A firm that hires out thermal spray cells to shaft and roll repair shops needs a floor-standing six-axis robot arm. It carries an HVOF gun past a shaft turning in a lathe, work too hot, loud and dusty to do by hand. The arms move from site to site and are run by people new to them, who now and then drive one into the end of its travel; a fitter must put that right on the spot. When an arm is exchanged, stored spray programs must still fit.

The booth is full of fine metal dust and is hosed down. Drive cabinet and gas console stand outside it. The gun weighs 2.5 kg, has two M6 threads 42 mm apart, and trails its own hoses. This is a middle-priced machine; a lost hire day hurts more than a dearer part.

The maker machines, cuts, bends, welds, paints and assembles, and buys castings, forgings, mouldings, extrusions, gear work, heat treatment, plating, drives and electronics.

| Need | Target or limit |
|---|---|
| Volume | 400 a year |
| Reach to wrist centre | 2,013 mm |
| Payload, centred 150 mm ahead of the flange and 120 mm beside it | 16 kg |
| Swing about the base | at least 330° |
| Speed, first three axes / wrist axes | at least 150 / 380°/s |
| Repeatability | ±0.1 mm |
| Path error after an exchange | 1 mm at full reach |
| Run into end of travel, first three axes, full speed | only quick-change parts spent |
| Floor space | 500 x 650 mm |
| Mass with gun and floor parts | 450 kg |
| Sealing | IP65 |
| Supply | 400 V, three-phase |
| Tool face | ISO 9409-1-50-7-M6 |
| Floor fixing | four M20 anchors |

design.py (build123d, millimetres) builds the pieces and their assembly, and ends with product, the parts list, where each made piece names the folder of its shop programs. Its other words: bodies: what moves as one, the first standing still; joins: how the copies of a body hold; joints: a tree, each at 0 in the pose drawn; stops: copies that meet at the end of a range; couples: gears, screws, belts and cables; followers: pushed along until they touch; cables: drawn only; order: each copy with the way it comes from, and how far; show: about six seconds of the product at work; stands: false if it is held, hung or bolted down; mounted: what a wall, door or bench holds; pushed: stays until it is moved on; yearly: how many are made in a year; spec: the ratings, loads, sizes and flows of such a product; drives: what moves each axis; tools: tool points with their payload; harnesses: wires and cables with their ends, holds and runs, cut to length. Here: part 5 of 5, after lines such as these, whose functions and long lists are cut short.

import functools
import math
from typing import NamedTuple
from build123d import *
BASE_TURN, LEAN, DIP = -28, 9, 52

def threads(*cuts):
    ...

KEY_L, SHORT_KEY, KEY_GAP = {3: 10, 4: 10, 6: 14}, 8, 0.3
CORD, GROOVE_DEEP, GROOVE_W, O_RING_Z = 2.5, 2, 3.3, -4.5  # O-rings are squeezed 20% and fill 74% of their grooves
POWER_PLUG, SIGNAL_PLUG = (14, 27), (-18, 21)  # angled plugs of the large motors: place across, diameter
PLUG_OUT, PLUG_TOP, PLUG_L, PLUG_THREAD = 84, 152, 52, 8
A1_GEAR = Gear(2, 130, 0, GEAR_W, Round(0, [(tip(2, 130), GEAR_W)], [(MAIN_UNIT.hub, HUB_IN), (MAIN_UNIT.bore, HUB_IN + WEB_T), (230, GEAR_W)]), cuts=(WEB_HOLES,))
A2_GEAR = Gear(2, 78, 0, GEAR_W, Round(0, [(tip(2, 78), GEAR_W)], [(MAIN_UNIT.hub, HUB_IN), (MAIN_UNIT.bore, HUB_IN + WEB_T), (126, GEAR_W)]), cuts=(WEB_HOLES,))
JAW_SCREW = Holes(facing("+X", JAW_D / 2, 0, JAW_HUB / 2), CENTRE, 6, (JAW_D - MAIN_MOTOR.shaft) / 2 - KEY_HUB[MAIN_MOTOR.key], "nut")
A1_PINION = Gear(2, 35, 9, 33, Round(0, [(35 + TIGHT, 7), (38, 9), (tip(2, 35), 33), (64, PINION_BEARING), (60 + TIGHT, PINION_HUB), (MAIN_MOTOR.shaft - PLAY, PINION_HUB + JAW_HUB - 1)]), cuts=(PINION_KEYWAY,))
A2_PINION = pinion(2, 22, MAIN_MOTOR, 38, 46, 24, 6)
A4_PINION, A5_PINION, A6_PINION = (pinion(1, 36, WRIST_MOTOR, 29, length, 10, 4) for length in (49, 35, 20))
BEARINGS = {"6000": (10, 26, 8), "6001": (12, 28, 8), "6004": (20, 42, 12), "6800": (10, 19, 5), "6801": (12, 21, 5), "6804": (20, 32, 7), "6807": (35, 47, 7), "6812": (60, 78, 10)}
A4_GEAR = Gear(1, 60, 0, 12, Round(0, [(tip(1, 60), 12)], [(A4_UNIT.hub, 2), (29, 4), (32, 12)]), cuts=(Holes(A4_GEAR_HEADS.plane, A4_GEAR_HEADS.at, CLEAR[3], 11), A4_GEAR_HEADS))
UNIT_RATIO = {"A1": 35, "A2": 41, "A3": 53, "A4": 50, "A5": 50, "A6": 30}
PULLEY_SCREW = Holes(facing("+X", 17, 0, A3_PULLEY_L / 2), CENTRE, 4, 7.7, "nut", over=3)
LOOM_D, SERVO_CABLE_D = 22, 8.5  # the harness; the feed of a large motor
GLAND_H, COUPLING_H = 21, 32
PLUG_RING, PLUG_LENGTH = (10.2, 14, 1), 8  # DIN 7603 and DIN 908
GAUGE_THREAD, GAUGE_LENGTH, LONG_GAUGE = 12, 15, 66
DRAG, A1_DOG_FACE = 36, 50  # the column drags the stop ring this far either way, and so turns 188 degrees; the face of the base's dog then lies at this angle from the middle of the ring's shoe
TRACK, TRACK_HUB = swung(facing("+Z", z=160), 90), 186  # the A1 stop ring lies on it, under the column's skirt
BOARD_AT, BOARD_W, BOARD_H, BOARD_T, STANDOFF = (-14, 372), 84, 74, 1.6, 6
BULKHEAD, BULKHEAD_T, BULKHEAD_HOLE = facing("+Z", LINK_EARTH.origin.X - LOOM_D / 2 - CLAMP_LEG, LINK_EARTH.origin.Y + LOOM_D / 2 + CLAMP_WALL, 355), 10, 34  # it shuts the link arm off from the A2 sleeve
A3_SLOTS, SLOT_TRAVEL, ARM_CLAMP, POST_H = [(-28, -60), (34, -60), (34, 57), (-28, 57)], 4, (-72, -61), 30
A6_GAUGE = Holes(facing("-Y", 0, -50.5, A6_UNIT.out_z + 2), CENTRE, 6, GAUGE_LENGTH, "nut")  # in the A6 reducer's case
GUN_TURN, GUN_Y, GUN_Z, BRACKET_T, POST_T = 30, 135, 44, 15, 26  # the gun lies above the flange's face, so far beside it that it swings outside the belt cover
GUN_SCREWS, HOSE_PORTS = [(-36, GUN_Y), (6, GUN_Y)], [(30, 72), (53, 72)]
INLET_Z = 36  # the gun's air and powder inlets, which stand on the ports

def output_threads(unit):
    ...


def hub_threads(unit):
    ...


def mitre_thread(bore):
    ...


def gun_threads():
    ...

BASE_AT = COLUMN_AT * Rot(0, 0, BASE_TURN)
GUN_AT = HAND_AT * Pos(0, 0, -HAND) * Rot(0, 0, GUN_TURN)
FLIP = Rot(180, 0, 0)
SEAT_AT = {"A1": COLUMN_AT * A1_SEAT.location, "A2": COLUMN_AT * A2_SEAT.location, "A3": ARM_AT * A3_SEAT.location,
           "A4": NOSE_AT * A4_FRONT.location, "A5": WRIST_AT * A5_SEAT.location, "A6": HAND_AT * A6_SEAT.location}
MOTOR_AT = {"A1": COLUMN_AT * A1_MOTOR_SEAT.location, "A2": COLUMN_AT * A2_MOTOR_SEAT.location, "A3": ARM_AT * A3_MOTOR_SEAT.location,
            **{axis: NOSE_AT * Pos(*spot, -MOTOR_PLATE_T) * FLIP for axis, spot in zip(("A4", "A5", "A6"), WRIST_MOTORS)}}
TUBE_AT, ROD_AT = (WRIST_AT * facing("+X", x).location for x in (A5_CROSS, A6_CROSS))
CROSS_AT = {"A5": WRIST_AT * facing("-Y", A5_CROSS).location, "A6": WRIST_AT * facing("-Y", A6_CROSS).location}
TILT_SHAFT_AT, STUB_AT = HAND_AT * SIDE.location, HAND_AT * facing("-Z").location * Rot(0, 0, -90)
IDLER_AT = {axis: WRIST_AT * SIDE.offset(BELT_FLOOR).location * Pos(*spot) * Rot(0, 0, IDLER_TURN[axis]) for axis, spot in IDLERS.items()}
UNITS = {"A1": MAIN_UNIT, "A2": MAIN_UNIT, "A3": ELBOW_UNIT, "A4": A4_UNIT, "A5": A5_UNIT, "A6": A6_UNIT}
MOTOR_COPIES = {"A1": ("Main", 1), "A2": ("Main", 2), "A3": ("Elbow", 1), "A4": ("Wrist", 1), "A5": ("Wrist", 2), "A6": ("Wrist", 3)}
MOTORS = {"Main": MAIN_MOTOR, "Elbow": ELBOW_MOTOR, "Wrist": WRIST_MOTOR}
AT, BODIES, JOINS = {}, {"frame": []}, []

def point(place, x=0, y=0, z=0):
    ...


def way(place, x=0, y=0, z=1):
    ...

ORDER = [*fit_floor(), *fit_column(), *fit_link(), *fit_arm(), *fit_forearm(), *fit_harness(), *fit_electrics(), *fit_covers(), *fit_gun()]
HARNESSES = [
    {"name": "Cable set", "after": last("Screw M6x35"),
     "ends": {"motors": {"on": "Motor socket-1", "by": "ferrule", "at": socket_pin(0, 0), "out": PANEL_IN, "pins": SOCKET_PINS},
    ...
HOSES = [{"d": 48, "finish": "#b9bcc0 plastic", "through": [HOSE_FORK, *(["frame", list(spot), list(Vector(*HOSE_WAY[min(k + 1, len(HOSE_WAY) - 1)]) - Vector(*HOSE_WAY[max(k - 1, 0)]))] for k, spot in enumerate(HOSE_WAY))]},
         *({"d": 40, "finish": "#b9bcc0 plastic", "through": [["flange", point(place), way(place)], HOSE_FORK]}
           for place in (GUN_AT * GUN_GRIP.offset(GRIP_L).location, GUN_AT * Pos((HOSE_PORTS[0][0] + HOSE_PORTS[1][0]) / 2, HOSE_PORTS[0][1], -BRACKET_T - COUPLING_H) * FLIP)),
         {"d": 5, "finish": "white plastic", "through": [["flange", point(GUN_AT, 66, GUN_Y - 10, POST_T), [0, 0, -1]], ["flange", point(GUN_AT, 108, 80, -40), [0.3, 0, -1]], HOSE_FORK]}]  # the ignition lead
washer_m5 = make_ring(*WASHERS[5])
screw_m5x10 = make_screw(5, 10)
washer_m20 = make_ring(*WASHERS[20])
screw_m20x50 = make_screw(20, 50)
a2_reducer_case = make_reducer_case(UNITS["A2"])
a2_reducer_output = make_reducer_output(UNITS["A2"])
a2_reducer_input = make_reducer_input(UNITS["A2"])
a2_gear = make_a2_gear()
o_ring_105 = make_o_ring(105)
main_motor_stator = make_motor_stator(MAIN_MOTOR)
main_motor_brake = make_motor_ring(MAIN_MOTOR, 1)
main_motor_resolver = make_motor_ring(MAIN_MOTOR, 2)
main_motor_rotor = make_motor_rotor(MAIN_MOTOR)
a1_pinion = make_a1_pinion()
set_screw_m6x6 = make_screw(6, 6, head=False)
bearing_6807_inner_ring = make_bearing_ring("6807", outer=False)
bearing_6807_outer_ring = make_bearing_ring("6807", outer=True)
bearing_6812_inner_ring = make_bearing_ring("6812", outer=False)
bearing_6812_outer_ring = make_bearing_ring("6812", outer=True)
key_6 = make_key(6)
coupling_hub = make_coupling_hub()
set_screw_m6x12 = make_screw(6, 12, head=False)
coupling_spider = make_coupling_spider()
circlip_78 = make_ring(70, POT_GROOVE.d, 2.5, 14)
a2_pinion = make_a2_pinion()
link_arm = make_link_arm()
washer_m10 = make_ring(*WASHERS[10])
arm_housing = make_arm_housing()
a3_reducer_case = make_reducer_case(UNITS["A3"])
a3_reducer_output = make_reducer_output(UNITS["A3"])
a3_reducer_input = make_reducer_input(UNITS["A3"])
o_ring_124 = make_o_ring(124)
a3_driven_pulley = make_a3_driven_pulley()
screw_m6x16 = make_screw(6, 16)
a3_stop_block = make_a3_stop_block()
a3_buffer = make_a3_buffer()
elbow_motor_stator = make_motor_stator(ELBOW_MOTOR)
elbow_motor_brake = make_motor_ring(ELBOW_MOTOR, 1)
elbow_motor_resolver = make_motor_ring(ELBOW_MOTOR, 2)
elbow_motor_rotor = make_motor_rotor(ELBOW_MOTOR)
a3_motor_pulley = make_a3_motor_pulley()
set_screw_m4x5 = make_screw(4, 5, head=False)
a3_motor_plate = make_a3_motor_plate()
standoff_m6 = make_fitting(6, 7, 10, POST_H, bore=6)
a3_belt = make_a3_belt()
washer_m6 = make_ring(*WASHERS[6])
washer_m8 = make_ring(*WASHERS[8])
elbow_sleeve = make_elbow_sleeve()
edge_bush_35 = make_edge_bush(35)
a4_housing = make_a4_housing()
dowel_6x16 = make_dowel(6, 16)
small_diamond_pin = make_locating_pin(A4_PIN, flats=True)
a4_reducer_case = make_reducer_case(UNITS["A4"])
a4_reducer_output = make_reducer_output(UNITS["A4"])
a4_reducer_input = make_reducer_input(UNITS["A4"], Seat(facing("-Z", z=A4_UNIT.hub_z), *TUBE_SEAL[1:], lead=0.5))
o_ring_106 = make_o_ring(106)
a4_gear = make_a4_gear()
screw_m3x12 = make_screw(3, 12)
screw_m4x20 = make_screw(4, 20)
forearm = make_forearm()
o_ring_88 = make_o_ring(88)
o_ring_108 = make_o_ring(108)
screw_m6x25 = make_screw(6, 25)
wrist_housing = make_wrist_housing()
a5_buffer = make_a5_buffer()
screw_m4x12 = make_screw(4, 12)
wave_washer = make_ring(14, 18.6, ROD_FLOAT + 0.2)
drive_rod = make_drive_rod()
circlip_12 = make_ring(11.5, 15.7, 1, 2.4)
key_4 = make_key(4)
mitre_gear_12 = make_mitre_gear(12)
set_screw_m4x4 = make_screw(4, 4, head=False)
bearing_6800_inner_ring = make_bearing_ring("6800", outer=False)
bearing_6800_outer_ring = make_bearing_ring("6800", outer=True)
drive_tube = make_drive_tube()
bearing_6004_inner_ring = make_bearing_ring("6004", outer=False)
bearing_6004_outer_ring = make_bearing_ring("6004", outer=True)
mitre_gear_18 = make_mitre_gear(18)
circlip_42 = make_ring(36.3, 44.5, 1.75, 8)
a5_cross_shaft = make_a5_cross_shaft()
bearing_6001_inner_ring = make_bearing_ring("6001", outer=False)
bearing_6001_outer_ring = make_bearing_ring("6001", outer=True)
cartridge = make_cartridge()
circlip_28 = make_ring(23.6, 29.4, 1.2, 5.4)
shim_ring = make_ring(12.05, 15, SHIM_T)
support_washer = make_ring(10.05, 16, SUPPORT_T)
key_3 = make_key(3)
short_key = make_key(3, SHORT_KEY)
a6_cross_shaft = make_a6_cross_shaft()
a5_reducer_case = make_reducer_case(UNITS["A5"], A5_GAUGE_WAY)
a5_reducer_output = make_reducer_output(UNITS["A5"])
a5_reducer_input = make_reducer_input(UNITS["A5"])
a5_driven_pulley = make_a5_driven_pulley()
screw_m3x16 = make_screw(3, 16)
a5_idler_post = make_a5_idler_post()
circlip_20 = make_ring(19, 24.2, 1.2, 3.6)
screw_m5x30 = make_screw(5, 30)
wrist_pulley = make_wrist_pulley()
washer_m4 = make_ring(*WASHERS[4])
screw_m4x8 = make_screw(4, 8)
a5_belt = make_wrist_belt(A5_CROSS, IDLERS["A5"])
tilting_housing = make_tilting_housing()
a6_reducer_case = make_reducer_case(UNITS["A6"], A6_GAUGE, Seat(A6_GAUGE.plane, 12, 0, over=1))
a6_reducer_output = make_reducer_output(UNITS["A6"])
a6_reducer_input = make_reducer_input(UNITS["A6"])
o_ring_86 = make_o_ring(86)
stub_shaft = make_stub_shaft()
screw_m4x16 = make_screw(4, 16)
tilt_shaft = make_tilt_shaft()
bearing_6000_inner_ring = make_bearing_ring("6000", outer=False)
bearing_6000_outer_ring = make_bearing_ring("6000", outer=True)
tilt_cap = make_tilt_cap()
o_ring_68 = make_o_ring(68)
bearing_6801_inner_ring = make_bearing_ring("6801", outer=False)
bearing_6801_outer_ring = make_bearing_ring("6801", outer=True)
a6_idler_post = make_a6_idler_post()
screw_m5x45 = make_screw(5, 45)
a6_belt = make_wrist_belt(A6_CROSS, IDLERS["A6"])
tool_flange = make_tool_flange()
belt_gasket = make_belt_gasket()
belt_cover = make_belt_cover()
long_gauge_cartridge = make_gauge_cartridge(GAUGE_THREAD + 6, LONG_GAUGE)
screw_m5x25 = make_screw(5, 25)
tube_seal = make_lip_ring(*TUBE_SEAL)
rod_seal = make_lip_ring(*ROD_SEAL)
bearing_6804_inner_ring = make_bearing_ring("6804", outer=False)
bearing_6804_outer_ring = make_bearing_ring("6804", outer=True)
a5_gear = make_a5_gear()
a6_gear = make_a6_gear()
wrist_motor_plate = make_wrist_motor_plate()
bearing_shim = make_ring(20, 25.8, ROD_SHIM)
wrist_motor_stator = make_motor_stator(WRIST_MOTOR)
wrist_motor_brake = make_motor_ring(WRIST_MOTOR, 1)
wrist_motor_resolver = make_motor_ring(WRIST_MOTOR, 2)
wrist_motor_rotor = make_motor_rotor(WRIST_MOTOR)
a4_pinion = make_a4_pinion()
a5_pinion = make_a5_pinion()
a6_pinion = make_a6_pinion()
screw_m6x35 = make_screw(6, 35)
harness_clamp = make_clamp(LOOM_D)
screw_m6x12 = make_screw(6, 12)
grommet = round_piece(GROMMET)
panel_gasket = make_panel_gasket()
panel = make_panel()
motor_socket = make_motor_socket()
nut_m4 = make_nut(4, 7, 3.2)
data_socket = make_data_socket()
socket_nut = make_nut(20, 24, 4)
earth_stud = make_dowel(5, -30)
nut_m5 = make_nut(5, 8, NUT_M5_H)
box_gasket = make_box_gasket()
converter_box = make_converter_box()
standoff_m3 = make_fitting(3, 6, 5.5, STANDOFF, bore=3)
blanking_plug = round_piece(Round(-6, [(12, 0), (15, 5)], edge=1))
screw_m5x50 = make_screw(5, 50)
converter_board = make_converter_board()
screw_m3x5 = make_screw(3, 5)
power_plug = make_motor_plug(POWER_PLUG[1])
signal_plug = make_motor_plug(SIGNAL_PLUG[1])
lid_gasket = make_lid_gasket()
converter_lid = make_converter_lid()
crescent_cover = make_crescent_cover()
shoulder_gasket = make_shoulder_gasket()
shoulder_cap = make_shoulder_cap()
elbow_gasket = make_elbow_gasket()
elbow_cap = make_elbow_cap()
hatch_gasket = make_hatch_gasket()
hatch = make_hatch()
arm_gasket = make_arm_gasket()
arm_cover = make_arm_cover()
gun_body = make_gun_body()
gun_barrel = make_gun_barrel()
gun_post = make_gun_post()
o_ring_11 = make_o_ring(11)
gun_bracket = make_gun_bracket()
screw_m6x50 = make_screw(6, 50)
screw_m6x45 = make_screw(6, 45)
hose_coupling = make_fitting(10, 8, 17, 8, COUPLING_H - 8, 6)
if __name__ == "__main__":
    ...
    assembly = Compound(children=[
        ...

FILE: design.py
        *[at * washer_m5 for at in AT["Washer M5"]],  # Washer M5
        *[at * screw_m5x10 for at in AT["Screw M5x10"]],  # Screw M5x10
        *[at * washer_m20 for at in AT["Washer M20"]],  # Washer M20
        *[at * screw_m20x50 for at in AT["Screw M20x50"]],  # Screw M20x50
        *[at * a2_reducer_case for at in AT["A2 reducer case"]],  # A2 reducer case
        *[at * a2_reducer_output for at in AT["A2 reducer output"]],  # A2 reducer output
        *[at * a2_reducer_input for at in AT["A2 reducer input"]],  # A2 reducer input
        *[at * a2_gear for at in AT["A2 gear"]],  # A2 gear
        *[at * o_ring_105 for at in AT["O-ring 105"]],  # O-ring 105
        *[at * main_motor_stator for at in AT["Main motor stator"]],  # Main motor stator
        *[at * main_motor_brake for at in AT["Main motor brake"]],  # Main motor brake
        *[at * main_motor_resolver for at in AT["Main motor resolver"]],  # Main motor resolver
        *[at * main_motor_rotor for at in AT["Main motor rotor"]],  # Main motor rotor
        *[at * a1_pinion for at in AT["A1 pinion"]],  # A1 pinion
        *[at * set_screw_m6x6 for at in AT["Set screw M6x6"]],  # Set screw M6x6
        *[at * bearing_6807_inner_ring for at in AT["Bearing 6807 inner ring"]],  # Bearing 6807 inner ring
        *[at * bearing_6807_outer_ring for at in AT["Bearing 6807 outer ring"]],  # Bearing 6807 outer ring

        *[at * bearing_6812_inner_ring for at in AT["Bearing 6812 inner ring"]],  # Bearing 6812 inner ring
        *[at * bearing_6812_outer_ring for at in AT["Bearing 6812 outer ring"]],  # Bearing 6812 outer ring
        *[at * key_6 for at in AT["Key 6"]],  # Key 6
        *[at * coupling_hub for at in AT["Coupling hub"]],  # Coupling hub
        *[at * set_screw_m6x12 for at in AT["Set screw M6x12"]],  # Set screw M6x12
        *[at * coupling_spider for at in AT["Coupling spider"]],  # Coupling spider
        *[at * circlip_78 for at in AT["Circlip 78"]],  # Circlip 78
        *[at * a2_pinion for at in AT["A2 pinion"]],  # A2 pinion
        *[at * link_arm for at in AT["Link arm"]],  # Link arm
        *[at * washer_m10 for at in AT["Washer M10"]],  # Washer M10
        *[at * arm_housing for at in AT["Arm housing"]],  # Arm housing
        *[at * a3_reducer_case for at in AT["A3 reducer case"]],  # A3 reducer case
        *[at * a3_reducer_output for at in AT["A3 reducer output"]],  # A3 reducer output
        *[at * a3_reducer_input for at in AT["A3 reducer input"]],  # A3 reducer input
        *[at * o_ring_124 for at in AT["O-ring 124"]],  # O-ring 124
        *[at * a3_driven_pulley for at in AT["A3 driven pulley"]],  # A3 driven pulley
        *[at * screw_m6x16 for at in AT["Screw M6x16"]],  # Screw M6x16
        *[at * a3_stop_block for at in AT["A3 stop block"]],  # A3 stop block
        *[at * a3_buffer for at in AT["A3 buffer"]],  # A3 buffer
        *[at * elbow_motor_stator for at in AT["Elbow motor stator"]],  # Elbow motor stator
        *[at * elbow_motor_brake for at in AT["Elbow motor brake"]],  # Elbow motor brake
        *[at * elbow_motor_resolver for at in AT["Elbow motor resolver"]],  # Elbow motor resolver
        *[at * elbow_motor_rotor for at in AT["Elbow motor rotor"]],  # Elbow motor rotor
        *[at * a3_motor_pulley for at in AT["A3 motor pulley"]],  # A3 motor pulley
        *[at * set_screw_m4x5 for at in AT["Set screw M4x5"]],  # Set screw M4x5
        *[at * a3_motor_plate for at in AT["A3 motor plate"]],  # A3 motor plate
        *[at * standoff_m6 for at in AT["Standoff M6"]],  # Standoff M6
        *[at * a3_belt for at in AT["A3 belt"]],  # A3 belt
        *[at * washer_m6 for at in AT["Washer M6"]],  # Washer M6
        *[at * washer_m8 for at in AT["Washer M8"]],  # Washer M8
        *[at * elbow_sleeve for at in AT["Elbow sleeve"]],  # Elbow sleeve
        *[at * edge_bush_35 for at in AT["Edge bush 35"]],  # Edge bush 35
        *[at * a4_housing for at in AT["A4 housing"]],  # A4 housing
        *[at * dowel_6x16 for at in AT["Dowel 6x16"]],  # Dowel 6x16
        *[at * small_diamond_pin for at in AT["Small diamond pin"]],  # Small diamond pin
        *[at * a4_reducer_case for at in AT["A4 reducer case"]],  # A4 reducer case
        *[at * a4_reducer_output for at in AT["A4 reducer output"]],  # A4 reducer output
        *[at * a4_reducer_input for at in AT["A4 reducer input"]],  # A4 reducer input
        *[at * o_ring_106 for at in AT["O-ring 106"]],  # O-ring 106
        *[at * a4_gear for at in AT["A4 gear"]],  # A4 gear
        *[at * screw_m3x12 for at in AT["Screw M3x12"]],  # Screw M3x12
        *[at * screw_m4x20 for at in AT["Screw M4x20"]],  # Screw M4x20
        *[at * forearm for at in AT["Forearm"]],  # Forearm
        *[at * o_ring_88 for at in AT["O-ring 88"]],  # O-ring 88
        *[at * o_ring_108 for at in AT["O-ring 108"]],  # O-ring 108
        *[at * screw_m6x25 for at in AT["Screw M6x25"]],  # Screw M6x25
        *[at * wrist_housing for at in AT["Wrist housing"]],  # Wrist housing
        *[at * a5_buffer for at in AT["A5 buffer"]],  # A5 buffer
        *[at * screw_m4x12 for at in AT["Screw M4x12"]],  # Screw M4x12
        *[at * wave_washer for at in AT["Wave washer"]],  # Wave washer
        *[at * drive_rod for at in AT["Drive rod"]],  # Drive rod
        *[at * circlip_12 for at in AT["Circlip 12"]],  # Circlip 12
        *[at * key_4 for at in AT["Key 4"]],  # Key 4
        *[at * mitre_gear_12 for at in AT["Mitre gear 12"]],  # Mitre gear 12
        *[at * set_screw_m4x4 for at in AT["Set screw M4x4"]],  # Set screw M4x4
        *[at * bearing_6800_inner_ring for at in AT["Bearing 6800 inner ring"]],  # Bearing 6800 inner ring
        *[at * bearing_6800_outer_ring for at in AT["Bearing 6800 outer ring"]],  # Bearing 6800 outer ring
        *[at * drive_tube for at in AT["Drive tube"]],  # Drive tube
        *[at * bearing_6004_inner_ring for at in AT["Bearing 6004 inner ring"]],  # Bearing 6004 inner ring
        *[at * bearing_6004_outer_ring for at in AT["Bearing 6004 outer ring"]],  # Bearing 6004 outer ring
        *[at * mitre_gear_18 for at in AT["Mitre gear 18"]],  # Mitre gear 18
        *[at * circlip_42 for at in AT["Circlip 42"]],  # Circlip 42
        *[at * a5_cross_shaft for at in AT["A5 cross shaft"]],  # A5 cross shaft
        *[at * bearing_6001_inner_ring for at in AT["Bearing 6001 inner ring"]],  # Bearing 6001 inner ring
        *[at * bearing_6001_outer_ring for at in AT["Bearing 6001 outer ring"]],  # Bearing 6001 outer ring
        *[at * cartridge for at in AT["Cartridge"]],  # Cartridge
        *[at * circlip_28 for at in AT["Circlip 28"]],  # Circlip 28
        *[at * shim_ring for at in AT["Shim ring"]],  # Shim ring
        *[at * support_washer for at in AT["Support washer"]],  # Support washer
        *[at * key_3 for at in AT["Key 3"]],  # Key 3
        *[at * short_key for at in AT["Short key"]],  # Short key
        *[at * a6_cross_shaft for at in AT["A6 cross shaft"]],  # A6 cross shaft
        *[at * a5_reducer_case for at in AT["A5 reducer case"]],  # A5 reducer case
        *[at * a5_reducer_output for at in AT["A5 reducer output"]],  # A5 reducer output
        *[at * a5_reducer_input for at in AT["A5 reducer input"]],  # A5 reducer input
        *[at * a5_driven_pulley for at in AT["A5 driven pulley"]],  # A5 driven pulley
        *[at * screw_m3x16 for at in AT["Screw M3x16"]],  # Screw M3x16
        *[at * a5_idler_post for at in AT["A5 idler post"]],  # A5 idler post
        *[at * circlip_20 for at in AT["Circlip 20"]],  # Circlip 20
        *[at * screw_m5x30 for at in AT["Screw M5x30"]],  # Screw M5x30
        *[at * wrist_pulley for at in AT["Wrist pulley"]],  # Wrist pulley
        *[at * washer_m4 for at in AT["Washer M4"]],  # Washer M4
        *[at * screw_m4x8 for at in AT["Screw M4x8"]],  # Screw M4x8
        *[at * a5_belt for at in AT["A5 belt"]],  # A5 belt
        *[at * tilting_housing for at in AT["Tilting housing"]],  # Tilting housing
        *[at * a6_reducer_case for at in AT["A6 reducer case"]],  # A6 reducer case
        *[at * a6_reducer_output for at in AT["A6 reducer output"]],  # A6 reducer output
        *[at * a6_reducer_input for at in AT["A6 reducer input"]],  # A6 reducer input
        *[at * o_ring_86 for at in AT["O-ring 86"]],  # O-ring 86
        *[at * stub_shaft for at in AT["Stub shaft"]],  # Stub shaft
        *[at * screw_m4x16 for at in AT["Screw M4x16"]],  # Screw M4x16
        *[at * tilt_shaft for at in AT["Tilt shaft"]],  # Tilt shaft
        *[at * bearing_6000_inner_ring for at in AT["Bearing 6000 inner ring"]],  # Bearing 6000 inner ring
        *[at * bearing_6000_outer_ring for at in AT["Bearing 6000 outer ring"]],  # Bearing 6000 outer ring
        *[at * tilt_cap for at in AT["Tilt cap"]],  # Tilt cap
        *[at * o_ring_68 for at in AT["O-ring 68"]],  # O-ring 68
        *[at * bearing_6801_inner_ring for at in AT["Bearing 6801 inner ring"]],  # Bearing 6801 inner ring
        *[at * bearing_6801_outer_ring for at in AT["Bearing 6801 outer ring"]],  # Bearing 6801 outer ring
        *[at * a6_idler_post for at in AT["A6 idler post"]],  # A6 idler post
        *[at * screw_m5x45 for at in AT["Screw M5x45"]],  # Screw M5x45
        *[at * a6_belt for at in AT["A6 belt"]],  # A6 belt
        *[at * tool_flange for at in AT["Tool flange"]],  # Tool flange
        *[at * belt_gasket for at in AT["Belt gasket"]],  # Belt gasket
        *[at * belt_cover for at in AT["Belt cover"]],  # Belt cover
        *[at * long_gauge_cartridge for at in AT["Long gauge cartridge"]],  # Long gauge cartridge
        *[at * screw_m5x25 for at in AT["Screw M5x25"]],  # Screw M5x25
        *[at * tube_seal for at in AT["Tube seal"]],  # Tube seal
        *[at * rod_seal for at in AT["Rod seal"]],  # Rod seal
        *[at * bearing_6804_inner_ring for at in AT["Bearing 6804 inner ring"]],  # Bearing 6804 inner ring
        *[at * bearing_6804_outer_ring for at in AT["Bearing 6804 outer ring"]],  # Bearing 6804 outer ring
        *[at * a5_gear for at in AT["A5 gear"]],  # A5 gear
        *[at * a6_gear for at in AT["A6 gear"]],  # A6 gear
        *[at * wrist_motor_plate for at in AT["Wrist motor plate"]],  # Wrist motor plate
        *[at * bearing_shim for at in AT["Bearing shim"]],  # Bearing shim
        *[at * wrist_motor_stator for at in AT["Wrist motor stator"]],  # Wrist motor stator
        *[at * wrist_motor_brake for at in AT["Wrist motor brake"]],  # Wrist motor brake
        *[at * wrist_motor_resolver for at in AT["Wrist motor resolver"]],  # Wrist motor resolver
        *[at * wrist_motor_rotor for at in AT["Wrist motor rotor"]],  # Wrist motor rotor
        *[at * a4_pinion for at in AT["A4 pinion"]],  # A4 pinion
        *[at * a5_pinion for at in AT["A5 pinion"]],  # A5 pinion
        *[at * a6_pinion for at in AT["A6 pinion"]],  # A6 pinion
        *[at * screw_m6x35 for at in AT["Screw M6x35"]],  # Screw M6x35
        *[at * harness_clamp for at in AT["Harness clamp"]],  # Harness clamp
        *[at * screw_m6x12 for at in AT["Screw M6x12"]],  # Screw M6x12
        *[at * grommet for at in AT["Grommet"]],  # Grommet
        *[at * panel_gasket for at in AT["Panel gasket"]],  # Panel gasket
        *[at * panel for at in AT["Panel"]],  # Panel
        *[at * motor_socket for at in AT["Motor socket"]],  # Motor socket
        *[at * nut_m4 for at in AT["Nut M4"]],  # Nut M4
        *[at * data_socket for at in AT["Data socket"]],  # Data socket
        *[at * socket_nut for at in AT["Socket nut"]],  # Socket nut
        *[at * earth_stud for at in AT["Earth stud"]],  # Earth stud
        *[at * nut_m5 for at in AT["Nut M5"]],  # Nut M5
        *[at * box_gasket for at in AT["Box gasket"]],  # Box gasket
        *[at * converter_box for at in AT["Converter box"]],  # Converter box
        *[at * standoff_m3 for at in AT["Standoff M3"]],  # Standoff M3
        *[at * blanking_plug for at in AT["Blanking plug"]],  # Blanking plug
        *[at * screw_m5x50 for at in AT["Screw M5x50"]],  # Screw M5x50
        *[at * converter_board for at in AT["Converter board"]],  # Converter board
        *[at * screw_m3x5 for at in AT["Screw M3x5"]],  # Screw M3x5
        *[at * power_plug for at in AT["Power plug"]],  # Power plug
        *[at * signal_plug for at in AT["Signal plug"]],  # Signal plug
        *[at * lid_gasket for at in AT["Lid gasket"]],  # Lid gasket
        *[at * converter_lid for at in AT["Converter lid"]],  # Converter lid
        *[at * crescent_cover for at in AT["Crescent cover"]],  # Crescent cover
        *[at * shoulder_gasket for at in AT["Shoulder gasket"]],  # Shoulder gasket
        *[at * shoulder_cap for at in AT["Shoulder cap"]],  # Shoulder cap
        *[at * elbow_gasket for at in AT["Elbow gasket"]],  # Elbow gasket
        *[at * elbow_cap for at in AT["Elbow cap"]],  # Elbow cap
        *[at * hatch_gasket for at in AT["Hatch gasket"]],  # Hatch gasket
        *[at * hatch for at in AT["Hatch"]],  # Hatch
        *[at * arm_gasket for at in AT["Arm gasket"]],  # Arm gasket
        *[at * arm_cover for at in AT["Arm cover"]],  # Arm cover
        *[at * gun_body for at in AT["Gun body"]],  # Gun body
        *[at * gun_barrel for at in AT["Gun barrel"]],  # Gun barrel
        *[at * gun_post for at in AT["Gun post"]],  # Gun post
        *[at * o_ring_11 for at in AT["O-ring 11"]],  # O-ring 11
        *[at * gun_bracket for at in AT["Gun bracket"]],  # Gun bracket
        *[at * screw_m6x50 for at in AT["Screw M6x50"]],  # Screw M6x50
        *[at * screw_m6x45 for at in AT["Screw M6x45"]],  # Screw M6x45
        *[at * hose_coupling for at in AT["Hose coupling"]],  # Hose coupling
    ])

# ---------------------------------------------------------------- the product
ORANGE, IRON, ALLOY, BAR, GEAR_STEEL, SHAFT_STEEL = "#f26722 paint", "ductile iron", "aluminium A356", "aluminium 6061-T6", "case-hardening steel 16MnCr5", "alloy steel 42CrMo4"
# Motor torque x ratio gives 1,430, 1,600, 530, 108, 108 and 65 N m; a rating is 82% of that at most, and no more than its reducer's. Weight, gun and 16 kg at the rated
# load centre ask 0, 1,230, 425, 60, 60 and 23 N m at worst; what is left of the peak brings each axis to full speed within half a second.
# The A1 reducer's bearing is tilted by 1,470 N m at rest, and by 2,850 N m at A2's peak. A4 and A6 have no end stops.
LOAD_CENTRE = (0, 120, -150)
# range, angle as drawn, speed, rated and peak torque; the body that it stands on, and the body that it moves
AXES = {"A1": ((-185, 185), 90 + BASE_TURN, 200, 1100, 2600, "frame", "column"), "A2": ((-185, 65), LEAN - 90, 175, 1300, 2600, "column", "link"),
        "A3": ((-138, 175), 90 + DIP - LEAN, 190, 430, 1000, "link", "arm"), "A4": ((-350, 350), 0, 430, 70, 200, "arm", "forearm"),
        "A5": ((-130, 130), 90 - DIP, 430, 70, 127, "forearm", "hand"), "A6": ((-350, 350), GUN_TURN, 630, 27, 50, "hand", "flange")}
AXIS_AT = {axis: seat if axis == "A1" else seat * FLIP for axis, seat in SEAT_AT.items()}
CASE_ON = {"A1": "column", "A2": "column", "A3": "arm", "A4": "arm", "A5": "forearm", "A6": "hand"}
SHAFTS = [*((f"{axis} input", body, AXIS_AT[axis]) for axis, body in CASE_ON.items()), *((f"{axis} rotor", "column" if kind == "Main" else "arm", MOTOR_AT[axis]) for axis, (kind, _) in MOTOR_COPIES.items()),
          *((f"{axis} cross shaft", "forearm", place) for axis, place in CROSS_AT.items()), ("A5 tube", "forearm", TUBE_AT), ("A6 rod", "forearm", ROD_AT), ("tilt shaft", "hand", TILT_SHAFT_AT),
          *((f"{axis} idler", "forearm", place) for axis, place in IDLER_AT.items())]
# The reducers are sealed units, cased to the robot maker's sizes; their discs, pins, flexsplines and bearings are not drawn
REDUCER_DATA = {"A1": ("hollow cycloidal reducer, 1,300 N m, tilting moment 3,400 N m", 8800, 6200, 1300), "A2": ("hollow cycloidal reducer, 1,300 N m, tilting moment 3,400 N m", 8800, 6200, 1300),
                "A3": ("hollow cycloidal reducer, 490 N m, tilting moment 1,600 N m", 2300, 3000, 550),
                "A4": ("hollow strain wave reducer 32, 76 N m", 2500, 1250, 540), "A5": ("hollow strain wave reducer 32, 76 N m", 3000, 470, 300), "A6": ("hollow strain wave reducer 25, 27 N m", 2100, 470, 300)}
SCREW_FINISH = dict.fromkeys(("M4x16", "M4x20", "M5x25", "M6x35"), ORANGE) | dict.fromkeys(("M4x12", "M5x50", "M10x16"), "zinc steel")
MOTOR_DATA = {"Main": ("11 N m, 4,500 rpm, 8 A, with 24 V brake of 12 N m", 8300, 2900, 1100, 200), "Elbow": ("4 N m, 4,500 rpm, 3.4 A, with 24 V brake of 4.5 N m", 3100, 950, 550, 100), "Wrist": ("1.3 N m, 6,000 rpm, 1.6 A, with 24 V brake of 1.4 N m", 1150, 400, 200, 50)}

SPRAYING = [(10, 6, -8, 0, 2, 10, 0.5), (-13, -5, 6, 0, -1, -13, 0.7), (-13, -8, 3, 0, 4, -13, 0.2), (10, 4, -10, 0, 6, 10, 0.7), (10, 2, -12, 0, 10, 10, 0.2), (-13, -10, 1, 0, 9, -13, 0.7),
            (-14, 2, -30, 25, 70, -20, 0.6), (14, 2, -30, -25, 70, 20, 0.7), (14, 16, -4, -25, -65, 35, 0.8), (-14, 16, -4, 25, -65, -35, 0.7), (0, 0, 0, 0, 0, 0, 0.6)]


def made(material, finish, *names):
    return {name: {"folder": name.lower().replace(" ", "_"), "material": material, "finish": finish} for name in names}


def bought(what, material, finish, grams, **more):
    return {"bought": what, "material": material, "finish": finish, "grams": grams, **more}


def thread(d, pitch, z0, z1, male=True, x=0, y=0):
    return {"male": male, "d": d, "pitch": pitch, "from": [x, y, z0], "to": [x, y, z1]}


def reducer_pieces(axis):
    (what, case, output, hub), unit = REDUCER_DATA[axis], UNITS[axis]
    what = f"{what}, {UNIT_RATIO[axis]} to 1, with output bearing and seals"
    return {f"{axis} reducer case": bought(what, "steel", ORANGE, case, **({"threads": threads(A6_GAUGE)} if axis == "A6" else {})),
            f"{axis} reducer output": bought(what, "steel", "blackened steel", output, threads=threads(output_threads(unit))),
            f"{axis} reducer input": bought(what, "steel", "bright steel", hub, threads=threads(hub_threads(unit)))}


def motor_pieces(kind):
    rating, *grams = MOTOR_DATA[kind]
    what = f"AC servomotor {MOTORS[kind].square}, 400 V, {rating}, resolver, Pt1000 winding sensor and sealed shaft"
    parts = {f"{kind} motor {part}": bought(what, "steel", finish, g) for part, finish, g in zip(("stator", "rotor", "brake", "resolver"), ("black paint", "bright steel", "zinc steel", "copper"), grams)}
    if kind == "Main":
        parts["Main motor stator"]["threads"] = [thread(d - 4, 1, PLUG_TOP, PLUG_TOP - PLUG_THREAD, x=x, y=-PLUG_OUT) for x, d in (POWER_PLUG, SIGNAL_PLUG)]
    return parts


def geared(follower, driver, ratio, *between, **more):
    return {"follows": follower, "drive": driver, **({"ratio": ratio} if ratio else {}), "between": list(between), **more}


product = {
    "name": "Six-axis thermal spray robot",
    "yearly": 400,
    "pieces": {
        **made("mild steel S235", "#3c3d40 paint", "Sleeper", "Floor plate"), **made("mild steel S235", "blackened steel", "Spacer", "A3 motor plate", "Gauge holder"),
        **made(IRON, "#202126 paint", "Base"), **made(IRON, ORANGE, "Column"), **made("steel DC01", "#202126 paint", "Panel"),
        **made(ALLOY, ORANGE, "Link arm", "Arm housing", "Arm cover", "A4 housing", "Forearm", "Wrist housing", "Belt cover", "Tilting housing"),
        **made(ALLOY, "#8d8f8c paint", "Converter box"), **made("PC-ABS", "black plastic", "Converter lid"), **made("FR4", "green plastic", "Converter board"),
        **made("PC-ABS", "#f5701f plastic", "Crescent cover", "Shoulder cap", "Elbow cap"), **made("aluminium 5052-H32", ORANGE, "Hatch", "Skirt door"),
        **made("rubber NBR", "black rubber", "Panel gasket", "Box gasket", "Arm gasket", "Belt gasket"), **made("TPU", "black plastic", "A5 buffer"),
        **made("rubber", "black rubber", "A1 buffer", "A2 buffer"),  # polyurethane rubber of 95 Shore A
        **made("aluminium 1050-H14", "aluminium", "A3 buffer"), **made(SHAFT_STEEL, "blackened steel", "A3 stop block"),
        **made("steel C45", "blackened steel", "Stop dog", "Ring keeper"), **made("structural steel S355", "blackened steel", "Stop ring", "Stop block"),
        **made("foam", "black rubber", "Base gasket", "Lid gasket", "Hatch gasket", "Shoulder gasket", "Elbow gasket"),  # closed-cell nitrile foam
        **made("steel C45", "bright steel", "Sleeve", "Elbow sleeve", "A5 idler post", "A6 idler post"), **made("structural steel S355", "bright steel", "Carrier ring"), **made("steel C45", "zinc steel", "Transport bush"),
        **made(GEAR_STEEL, "bright steel", *(f"{axis} {wheel}" for axis in ("A1", "A2", "A4", "A5", "A6") for wheel in ("gear", "pinion"))),
        **made(SHAFT_STEEL, "bright steel", "Drive tube", "Drive rod", "A5 cross shaft", "A6 cross shaft", "Tilt shaft", "Stub shaft", "Tool flange"),
        **made(BAR, "aluminium", "Wrist motor plate", "Cartridge", "Gun bracket", "Gun post"), **made(BAR, ORANGE, "Tilt cap"),
        **{name: entry for axis in UNITS for name, entry in reducer_pieces(axis).items()},
        **{name: entry for kind in MOTORS for name, entry in motor_pieces(kind).items()},
        # cap screws are of class 10.9; all screws but those on toothed washers go in with medium thread locker, which also seals the tapped-through holes
        **{name: {"bought": f"{standard} {name.split()[-1]}", "finish": SCREW_FINISH.get(name.split()[-1], "blackened steel")} for name in AT for kind, standard in (("Screw", "ISO4762"), ("Set screw", "ISO4026"), ("Dowel", "ISO2338")) if name.startswith(kind)},
        **{f"Bearing {size} {part} ring": {"bought": f"BEARING {size}"} for size in BEARINGS for part in ("inner", "outer")},  # greased and sealed on both sides; single balls and seals are not drawn
        **{f"Bearing 6812 {part} ring": bought("deep groove ball bearing 6812, 60 x 78 x 10", "bearing steel 100Cr6", "bright steel", grams) for part, grams in (("inner", 50), ("outer", 55))},
        "Coupling hub": bought("hub of a backlash-free jaw coupling, size 24, 55 x 34, bore 19 with keyway", "aluminium", "aluminium", 115, threads=threads(JAW_SCREW)),
        "Coupling spider": bought("spider of a backlash-free jaw coupling, size 24, 98 Shore A, 60 N m", "TPU", "red plastic", 17),
        "Circlip 78": bought("bore circlip DIN 472 78 x 2.5, groove 81 x 2.65", "spring steel", "blackened spring steel", 22),
        **{name: {"bought": f"ORING {name.split()[-1]}x{CORD}"} for name in AT if name.startswith("O-ring")},
        "Hexagon screw M6x30": {"bought": "ISO4017 M6x30"}, "Nut M4": {"bought": "ISO4032 M4"}, "Nut M5": {"bought": "ISO4032 M5"}, "Earth stud": {"bought": "ROD M5x30"},
        **{f"Washer M{d}": {"bought": f"ISO7089 M{d}"} for d in (6, 8, 10)}, "Washer M20": {"bought": "ISO7089 M20", "finish": "blackened steel"}, "Washer M4": bought("large washer ISO7093 M4, 12 x 1", "steel", "zinc steel", 0.8),
        **{name: bought(f"locating pin DIN 6321 form {form}, 12 g6 x 10, shank 6 n6 x 9, hardened", "steel", "bright steel", grams) for name, form, grams in (("Round pin", "B", 10), ("Diamond pin", "C", 7.5))},
        "Small diamond pin": bought("locating pin DIN 6321 form C, 6 g6 x 7, shank 4 n6 x 6, hardened", "steel", "bright steel", 1.5),
        "Washer M5": bought("toothed lock washer DIN6797 A 5.3, 10 x 0.6", "spring steel", "zinc steel", 0.2),
        "Circlip 12": bought("retaining ring (circlip) for a shaft of 12, 1 thick", "spring steel", "blackened spring steel", 0.5),
        "Circlip 20": bought("retaining ring (circlip) for a shaft of 20, 1.2 thick", "spring steel", "blackened spring steel", 1.3),
        "Circlip 28": bought("bore circlip DIN 472 28 x 1.2, groove 29.4 x 1.3", "spring steel", "blackened spring steel", 1.8),
        "Circlip 42": bought("bore circlip DIN 472 42 x 1.75, groove 44.5 x 1.85", "spring steel", "blackened spring steel", 5.4),
        **{f"Key {w}": bought(f"parallel key DIN6885 A {w} x {w} x {KEY_L[w]}, steel C45", "steel C45", "bright steel", grams) for w, grams in ((3, 0.7), (4, 1.1), (6, 3.6))},
        "Short key": bought(f"parallel key DIN6885 A 3 x 3 x {SHORT_KEY}, steel C45", "steel C45", "bright steel", 0.5),
        "Shaft seal": bought("rotary shaft seal 50 x 72 x 8, type A, nbr", "rubber", "black rubber", 37),
        "Tube seal": bought("rotary shaft seal 22 x 32 x 7, type A, with garter spring, fkm", "rubber", "black rubber", 7), "Rod seal": bought("rotary shaft seal 12 x 18 x 5, type A, with garter spring, fkm", "rubber", "black rubber", 1.6),
        "Breather": bought("breather plug M10 x 1 with oil-tight membrane, IP67", "stainless steel 303", "bright steel", 11, threads=[thread(10, 1, 0, -PLUG_LENGTH)]),
        "Shim ring": bought("shim ring 12 x 15 x 3, hardened, graded in steps of 0.05", "steel", "bright steel", 1.5), "Bearing shim": bought("bearing shim 20 x 25.8 x 0.5, graded in steps of 0.1", "steel", "bright steel", 0.8),
        "Support washer": bought("support washer DIN 988 S 10 x 16 x 1.2, hardened", "spring steel", "bright steel", 1.1),
        "Wave washer": bought("wave spring washer 14 x 18.6 x 0.2, free height 1.5, 30 N", "spring steel", "blackened spring steel", 0.2, flexible=True),  # drawn flat
        **{f"Mitre gear {bore}": bought(f"mitre gear, module 1.5, 24 teeth, {kind}, hardened", "steel C45", "blackened steel", 50, threads=threads(mitre_thread(bore))) for bore, kind in ((12, "bore 12 with keyway"), (18, "rebored to 18"))},
        "Wrist pulley": bought("timing pulley T5, 28 teeth, bore 10 with keyway", "steel C45", "blackened steel", 160), "A5 driven pulley": bought("timing pulley T5, 28 teeth, flange-mounted, with centring collar", "steel C45", "blackened steel", 137),
        "A3 motor pulley": bought("timing pulley 5MGT, 24 teeth, bore 14 with keyway", "steel", "blackened steel", 165, threads=threads(PULLEY_SCREW)),
        "A3 driven pulley": bought("timing pulley 5MGT, 60 teeth, flange-mounted", "aluminium", "aluminium", 240),
        # the belts are of polyurethane, with carbon cords at A3 and steel cords in the wrist
        "A3 belt": bought("timing belt 5MGT, carbon cords, 20 wide, endless, 535 long, 107 teeth, working pull 800 N", "rubber", "black rubber", 34, flexible=True),
        "A5 belt": bought("timing belt T5, 10 wide, endless, 515 long, 103 teeth", "rubber", "black rubber", 12, flexible=True),
        "A6 belt": bought("timing belt T5, 10 wide, endless, 415 long, 83 teeth", "rubber", "black rubber", 10, flexible=True),
        "Oil plug": bought("screw plug DIN908 M10x1, steel, hexagon socket 5", "steel", ORANGE, 7.3, threads=[thread(10, 1, 0, -PLUG_LENGTH)]),
        "Sealing ring": bought("flat sealing ring DIN 7603 10 x 14 x 1, copper, for M10", "copper, annealed", "copper", 0.64),
        "Gauge cartridge": bought("mastering gauge cartridge M6 x 15, sprung pin, with cap", "steel", ORANGE, 8, threads=[thread(6, 1, 0, -GAUGE_THREAD)]),
        "Long gauge cartridge": bought("mastering gauge cartridge M6 x 66, sprung pin, with cap", "steel", "blackened steel", 15, threads=[thread(6, 1, 0, -GAUGE_THREAD - 6)]),
        **{f"Edge bush {d}": bought(f"cable edge bush for a bore of {d}", "PA6", "black plastic", grams) for d, grams in ((35, 3), (45, 4))},
        "Grommet": bought(f"split cable grommet {LOOM_D} for a hole of {BULKHEAD_HOLE}, nbr", "rubber", "black rubber", 12),
        "Blanking plug": bought("blanking plug M12 x 1.5", "PA6", "dark grey plastic", 1.5, threads=[thread(12, 1.5, 0, -6)]),
        "Gland M32": bought("cable gland M32 x 1.5", "PA6", "black plastic", 30, threads=[thread(32, 1.5, 0, -9)]),
        "Harness clamp": bought(f"harness clamp {LOOM_D}, cushioned, M6", "zinc steel", "zinc steel", 18),
        "Standoff M3": bought("male-female hexagon standoff M3 x 6 + 6", "brass", "brass", 1.4, threads=[thread(3, 0.5, 0, -6), thread(3, 0.5, STANDOFF, 1, False)]),
        "Standoff M6": bought("male-female hexagon standoff M6 x 30 + 7", "steel", "zinc steel", 16, threads=[thread(6, 1, 0, -7), thread(6, 1, POST_H, POST_H - 14, False)]),
        "Gland M20": bought("cable gland M20 x 1.5, IP68, for cables of 7 to 13", "PA6", "black plastic", 10, threads=[thread(20, 1.5, 0, -7)]),
        "Gland M12": bought("cable gland M12 x 1.5", "PA6", "black plastic", 4, threads=[thread(12, 1.5, 0, -7)]),
        "Power plug": bought("M23 power plug, 6 poles", "zinc", "nickel", 110, threads=[thread(POWER_PLUG[1] - 4, 1, 0, PLUG_THREAD + 2, False)]),
        "Signal plug": bought("M17 signal plug, 9 poles", "zinc", "nickel", 60, threads=[thread(SIGNAL_PLUG[1] - 4, 1, 0, PLUG_THREAD + 2, False)]),
        "Motor socket": bought("heavy-duty modular socket, size 16 B, 500 V, crimp contacts: 6 of 40 A, 20 of 16 A, 8 of 10 A, with earth rail", "aluminium", "grey paint", 320),
        "Data socket": bought("M23 panel socket, 7 poles", "zinc", "nickel", 55, threads=[thread(20, 1.5, 0, -12)]),
        "Socket nut": bought("lock nut M20 x 1.5", "brass", "nickel", 7, threads=[thread(20, 1.5, 0, 4, False)]),
        "Gun body": bought("HVOF spray gun", "aluminium", "black paint", 1900, threads=threads(gun_threads())), "Gun barrel": bought("HVOF spray gun", "steel", "blackened steel", 600),
        "Hose coupling": bought("hose coupling M10 x 1", "steel", "blackened steel", 35, threads=[thread(10, 1, 0, -8)]),
    },
    "bodies": BODIES,
    # Dowels (m6 in H7) and keys (in P9 seats) are tight by their tolerances and drawn at nominal size
    # All spur stages run in oil, the mitre gears (under 7 m/s) and the stop ring in grease. Liquid sealant closes the A4 housing's back, the wrist motors' flanges and the outputs of A3, A5 and A6
    "joins": JOINS,

    "joints": [*({"name": axis, "type": "hinge", "on": on_, "moves": moves, "at": point(AXIS_AT[axis]), "axis": way(AXIS_AT[axis]), "range": [end - now for end in ends]} for axis, (ends, now, *_, on_, moves) in AXES.items()),
               *({"name": name, "type": "hinge", "on": body, "moves": name, "at": point(place), "axis": way(place)} for name, body, place in SHAFTS),
               {"name": "stop ring", "type": "hinge", "on": "frame", "moves": "stop ring", "at": point(BASE_AT * TRACK.location), "axis": [0, 0, 1], "range": [-DRAG, DRAG]}],
    "stops": [{"joint": "stop ring", "at": at, "between": ["Stop ring-1", f"A1 buffer-{k}"]} for k, at in ((1, DRAG), (2, -DRAG))],
    "followers": [{"joint": "stop ring", "between": ["Stop dog-4", "Stop dog-1"], "pushed": True}],
    # Motor 5 also turns with A4, and motor 6 with A4 and A5; a couple names one input, and a drive one other joint
    "couples": [*(geared(f"{axis} input", axis, UNIT_RATIO[axis] * (1 if CASE_ON[axis] == AXES[axis][-1] else -1), f"{axis} reducer input-1", f"{axis} reducer output-1", unit=True) for axis in AXES),
                geared("A1 rotor", "A1 input", A1_GEAR.teeth / A1_PINION.teeth, "A1 pinion-1", "A1 gear-1"),
                geared("A2 rotor", "A2 input", -A2_GEAR.teeth / A2_PINION.teeth, "A2 pinion-1", "A2 gear-1"),
                geared("A3 rotor", "A3 input", None, "A3 motor pulley-1", "A3 driven pulley-1", belt="A3 belt-1"),
                geared("A5 cross shaft", "A5 input", None, "Wrist pulley-1", "A5 driven pulley-1", belt="A5 belt-1"),
                geared("A5 tube", "A5 cross shaft", -1, "Mitre gear 18-1", "Mitre gear 12-2"),
                geared("tilt shaft", "A6 input", -1, "Mitre gear 12-5", "Mitre gear 12-4"),
                geared("A6 cross shaft", "tilt shaft", None, "Wrist pulley-2", "Wrist pulley-3", belt="A6 belt-1"),
                geared("A5 idler", "A5 cross shaft", None, *BODIES["A5 idler"], "Wrist pulley-1", belt="A5 belt-1"),
                geared("A6 idler", "A6 cross shaft", None, *BODIES["A6 idler"], "Wrist pulley-2", belt="A6 belt-1"),
                geared("A6 rod", "A6 cross shaft", -1, "Mitre gear 12-1", "Mitre gear 12-3"),
                *(geared(f"{axis} rotor", shaft, -A4_GEAR.teeth / A4_PINION.teeth, f"{axis} pinion-1", f"{axis} gear-1") for axis, shaft in (("A4", "A4 input"), ("A5", "A5 tube"), ("A6", "A6 rod")))],
    "drives": [{"joint": axis, "by": [f"{kind} motor {part}-{k}" for part in ("stator", "rotor")], "rated": AXES[axis][3], "peak": AXES[axis][4], "speed": AXES[axis][2], "brake": True,
                **({"with": f"A{int(axis[1]) - 1}"} if axis in ("A5", "A6") else {})} for axis, (kind, k) in MOTOR_COPIES.items()],
    "tools": [{"on": "Tool flange-1", "at": point(GUN_AT, *LOAD_CENTRE), "payload_kg": 16}],
    "harnesses": HARNESSES,
    "cables": HOSES,
    # A "wound" belt is endless: it goes on slack, with its driving pulley, and is then tensioned; an "opened" O-ring is stretched on whole
    "order": ORDER,
    "show": [{"move": dict(zip(AXES, angles)), "seconds": seconds} for *angles, seconds in SPRAYING],
    "stands": False,
    "mounted": ["Sleeper-1", "Sleeper-2"],  # by four M20 anchors, which belong to the floor and are not drawn
    # Two sealed rooms hold the electrics: base, tower and converter box, from the base gasket to the tower's gland; and link arm and arm, from the grommet on.
    "spec": {"grams": 384000, "volts": 400, "ip": 65, "mates": [["Tool flange-1", "PCD 50"]],
             "flows": [{"of": gas, "bar": 7, "in": point(GUN_AT, *spot, 2 - BRACKET_T - COUPLING_H), "out": point(GUN_AT, *spot, INLET_Z), "bore": 4} for gas, spot in zip(("air", "nitrogen"), HOSE_PORTS)]},  # nitrogen carries the powder
}
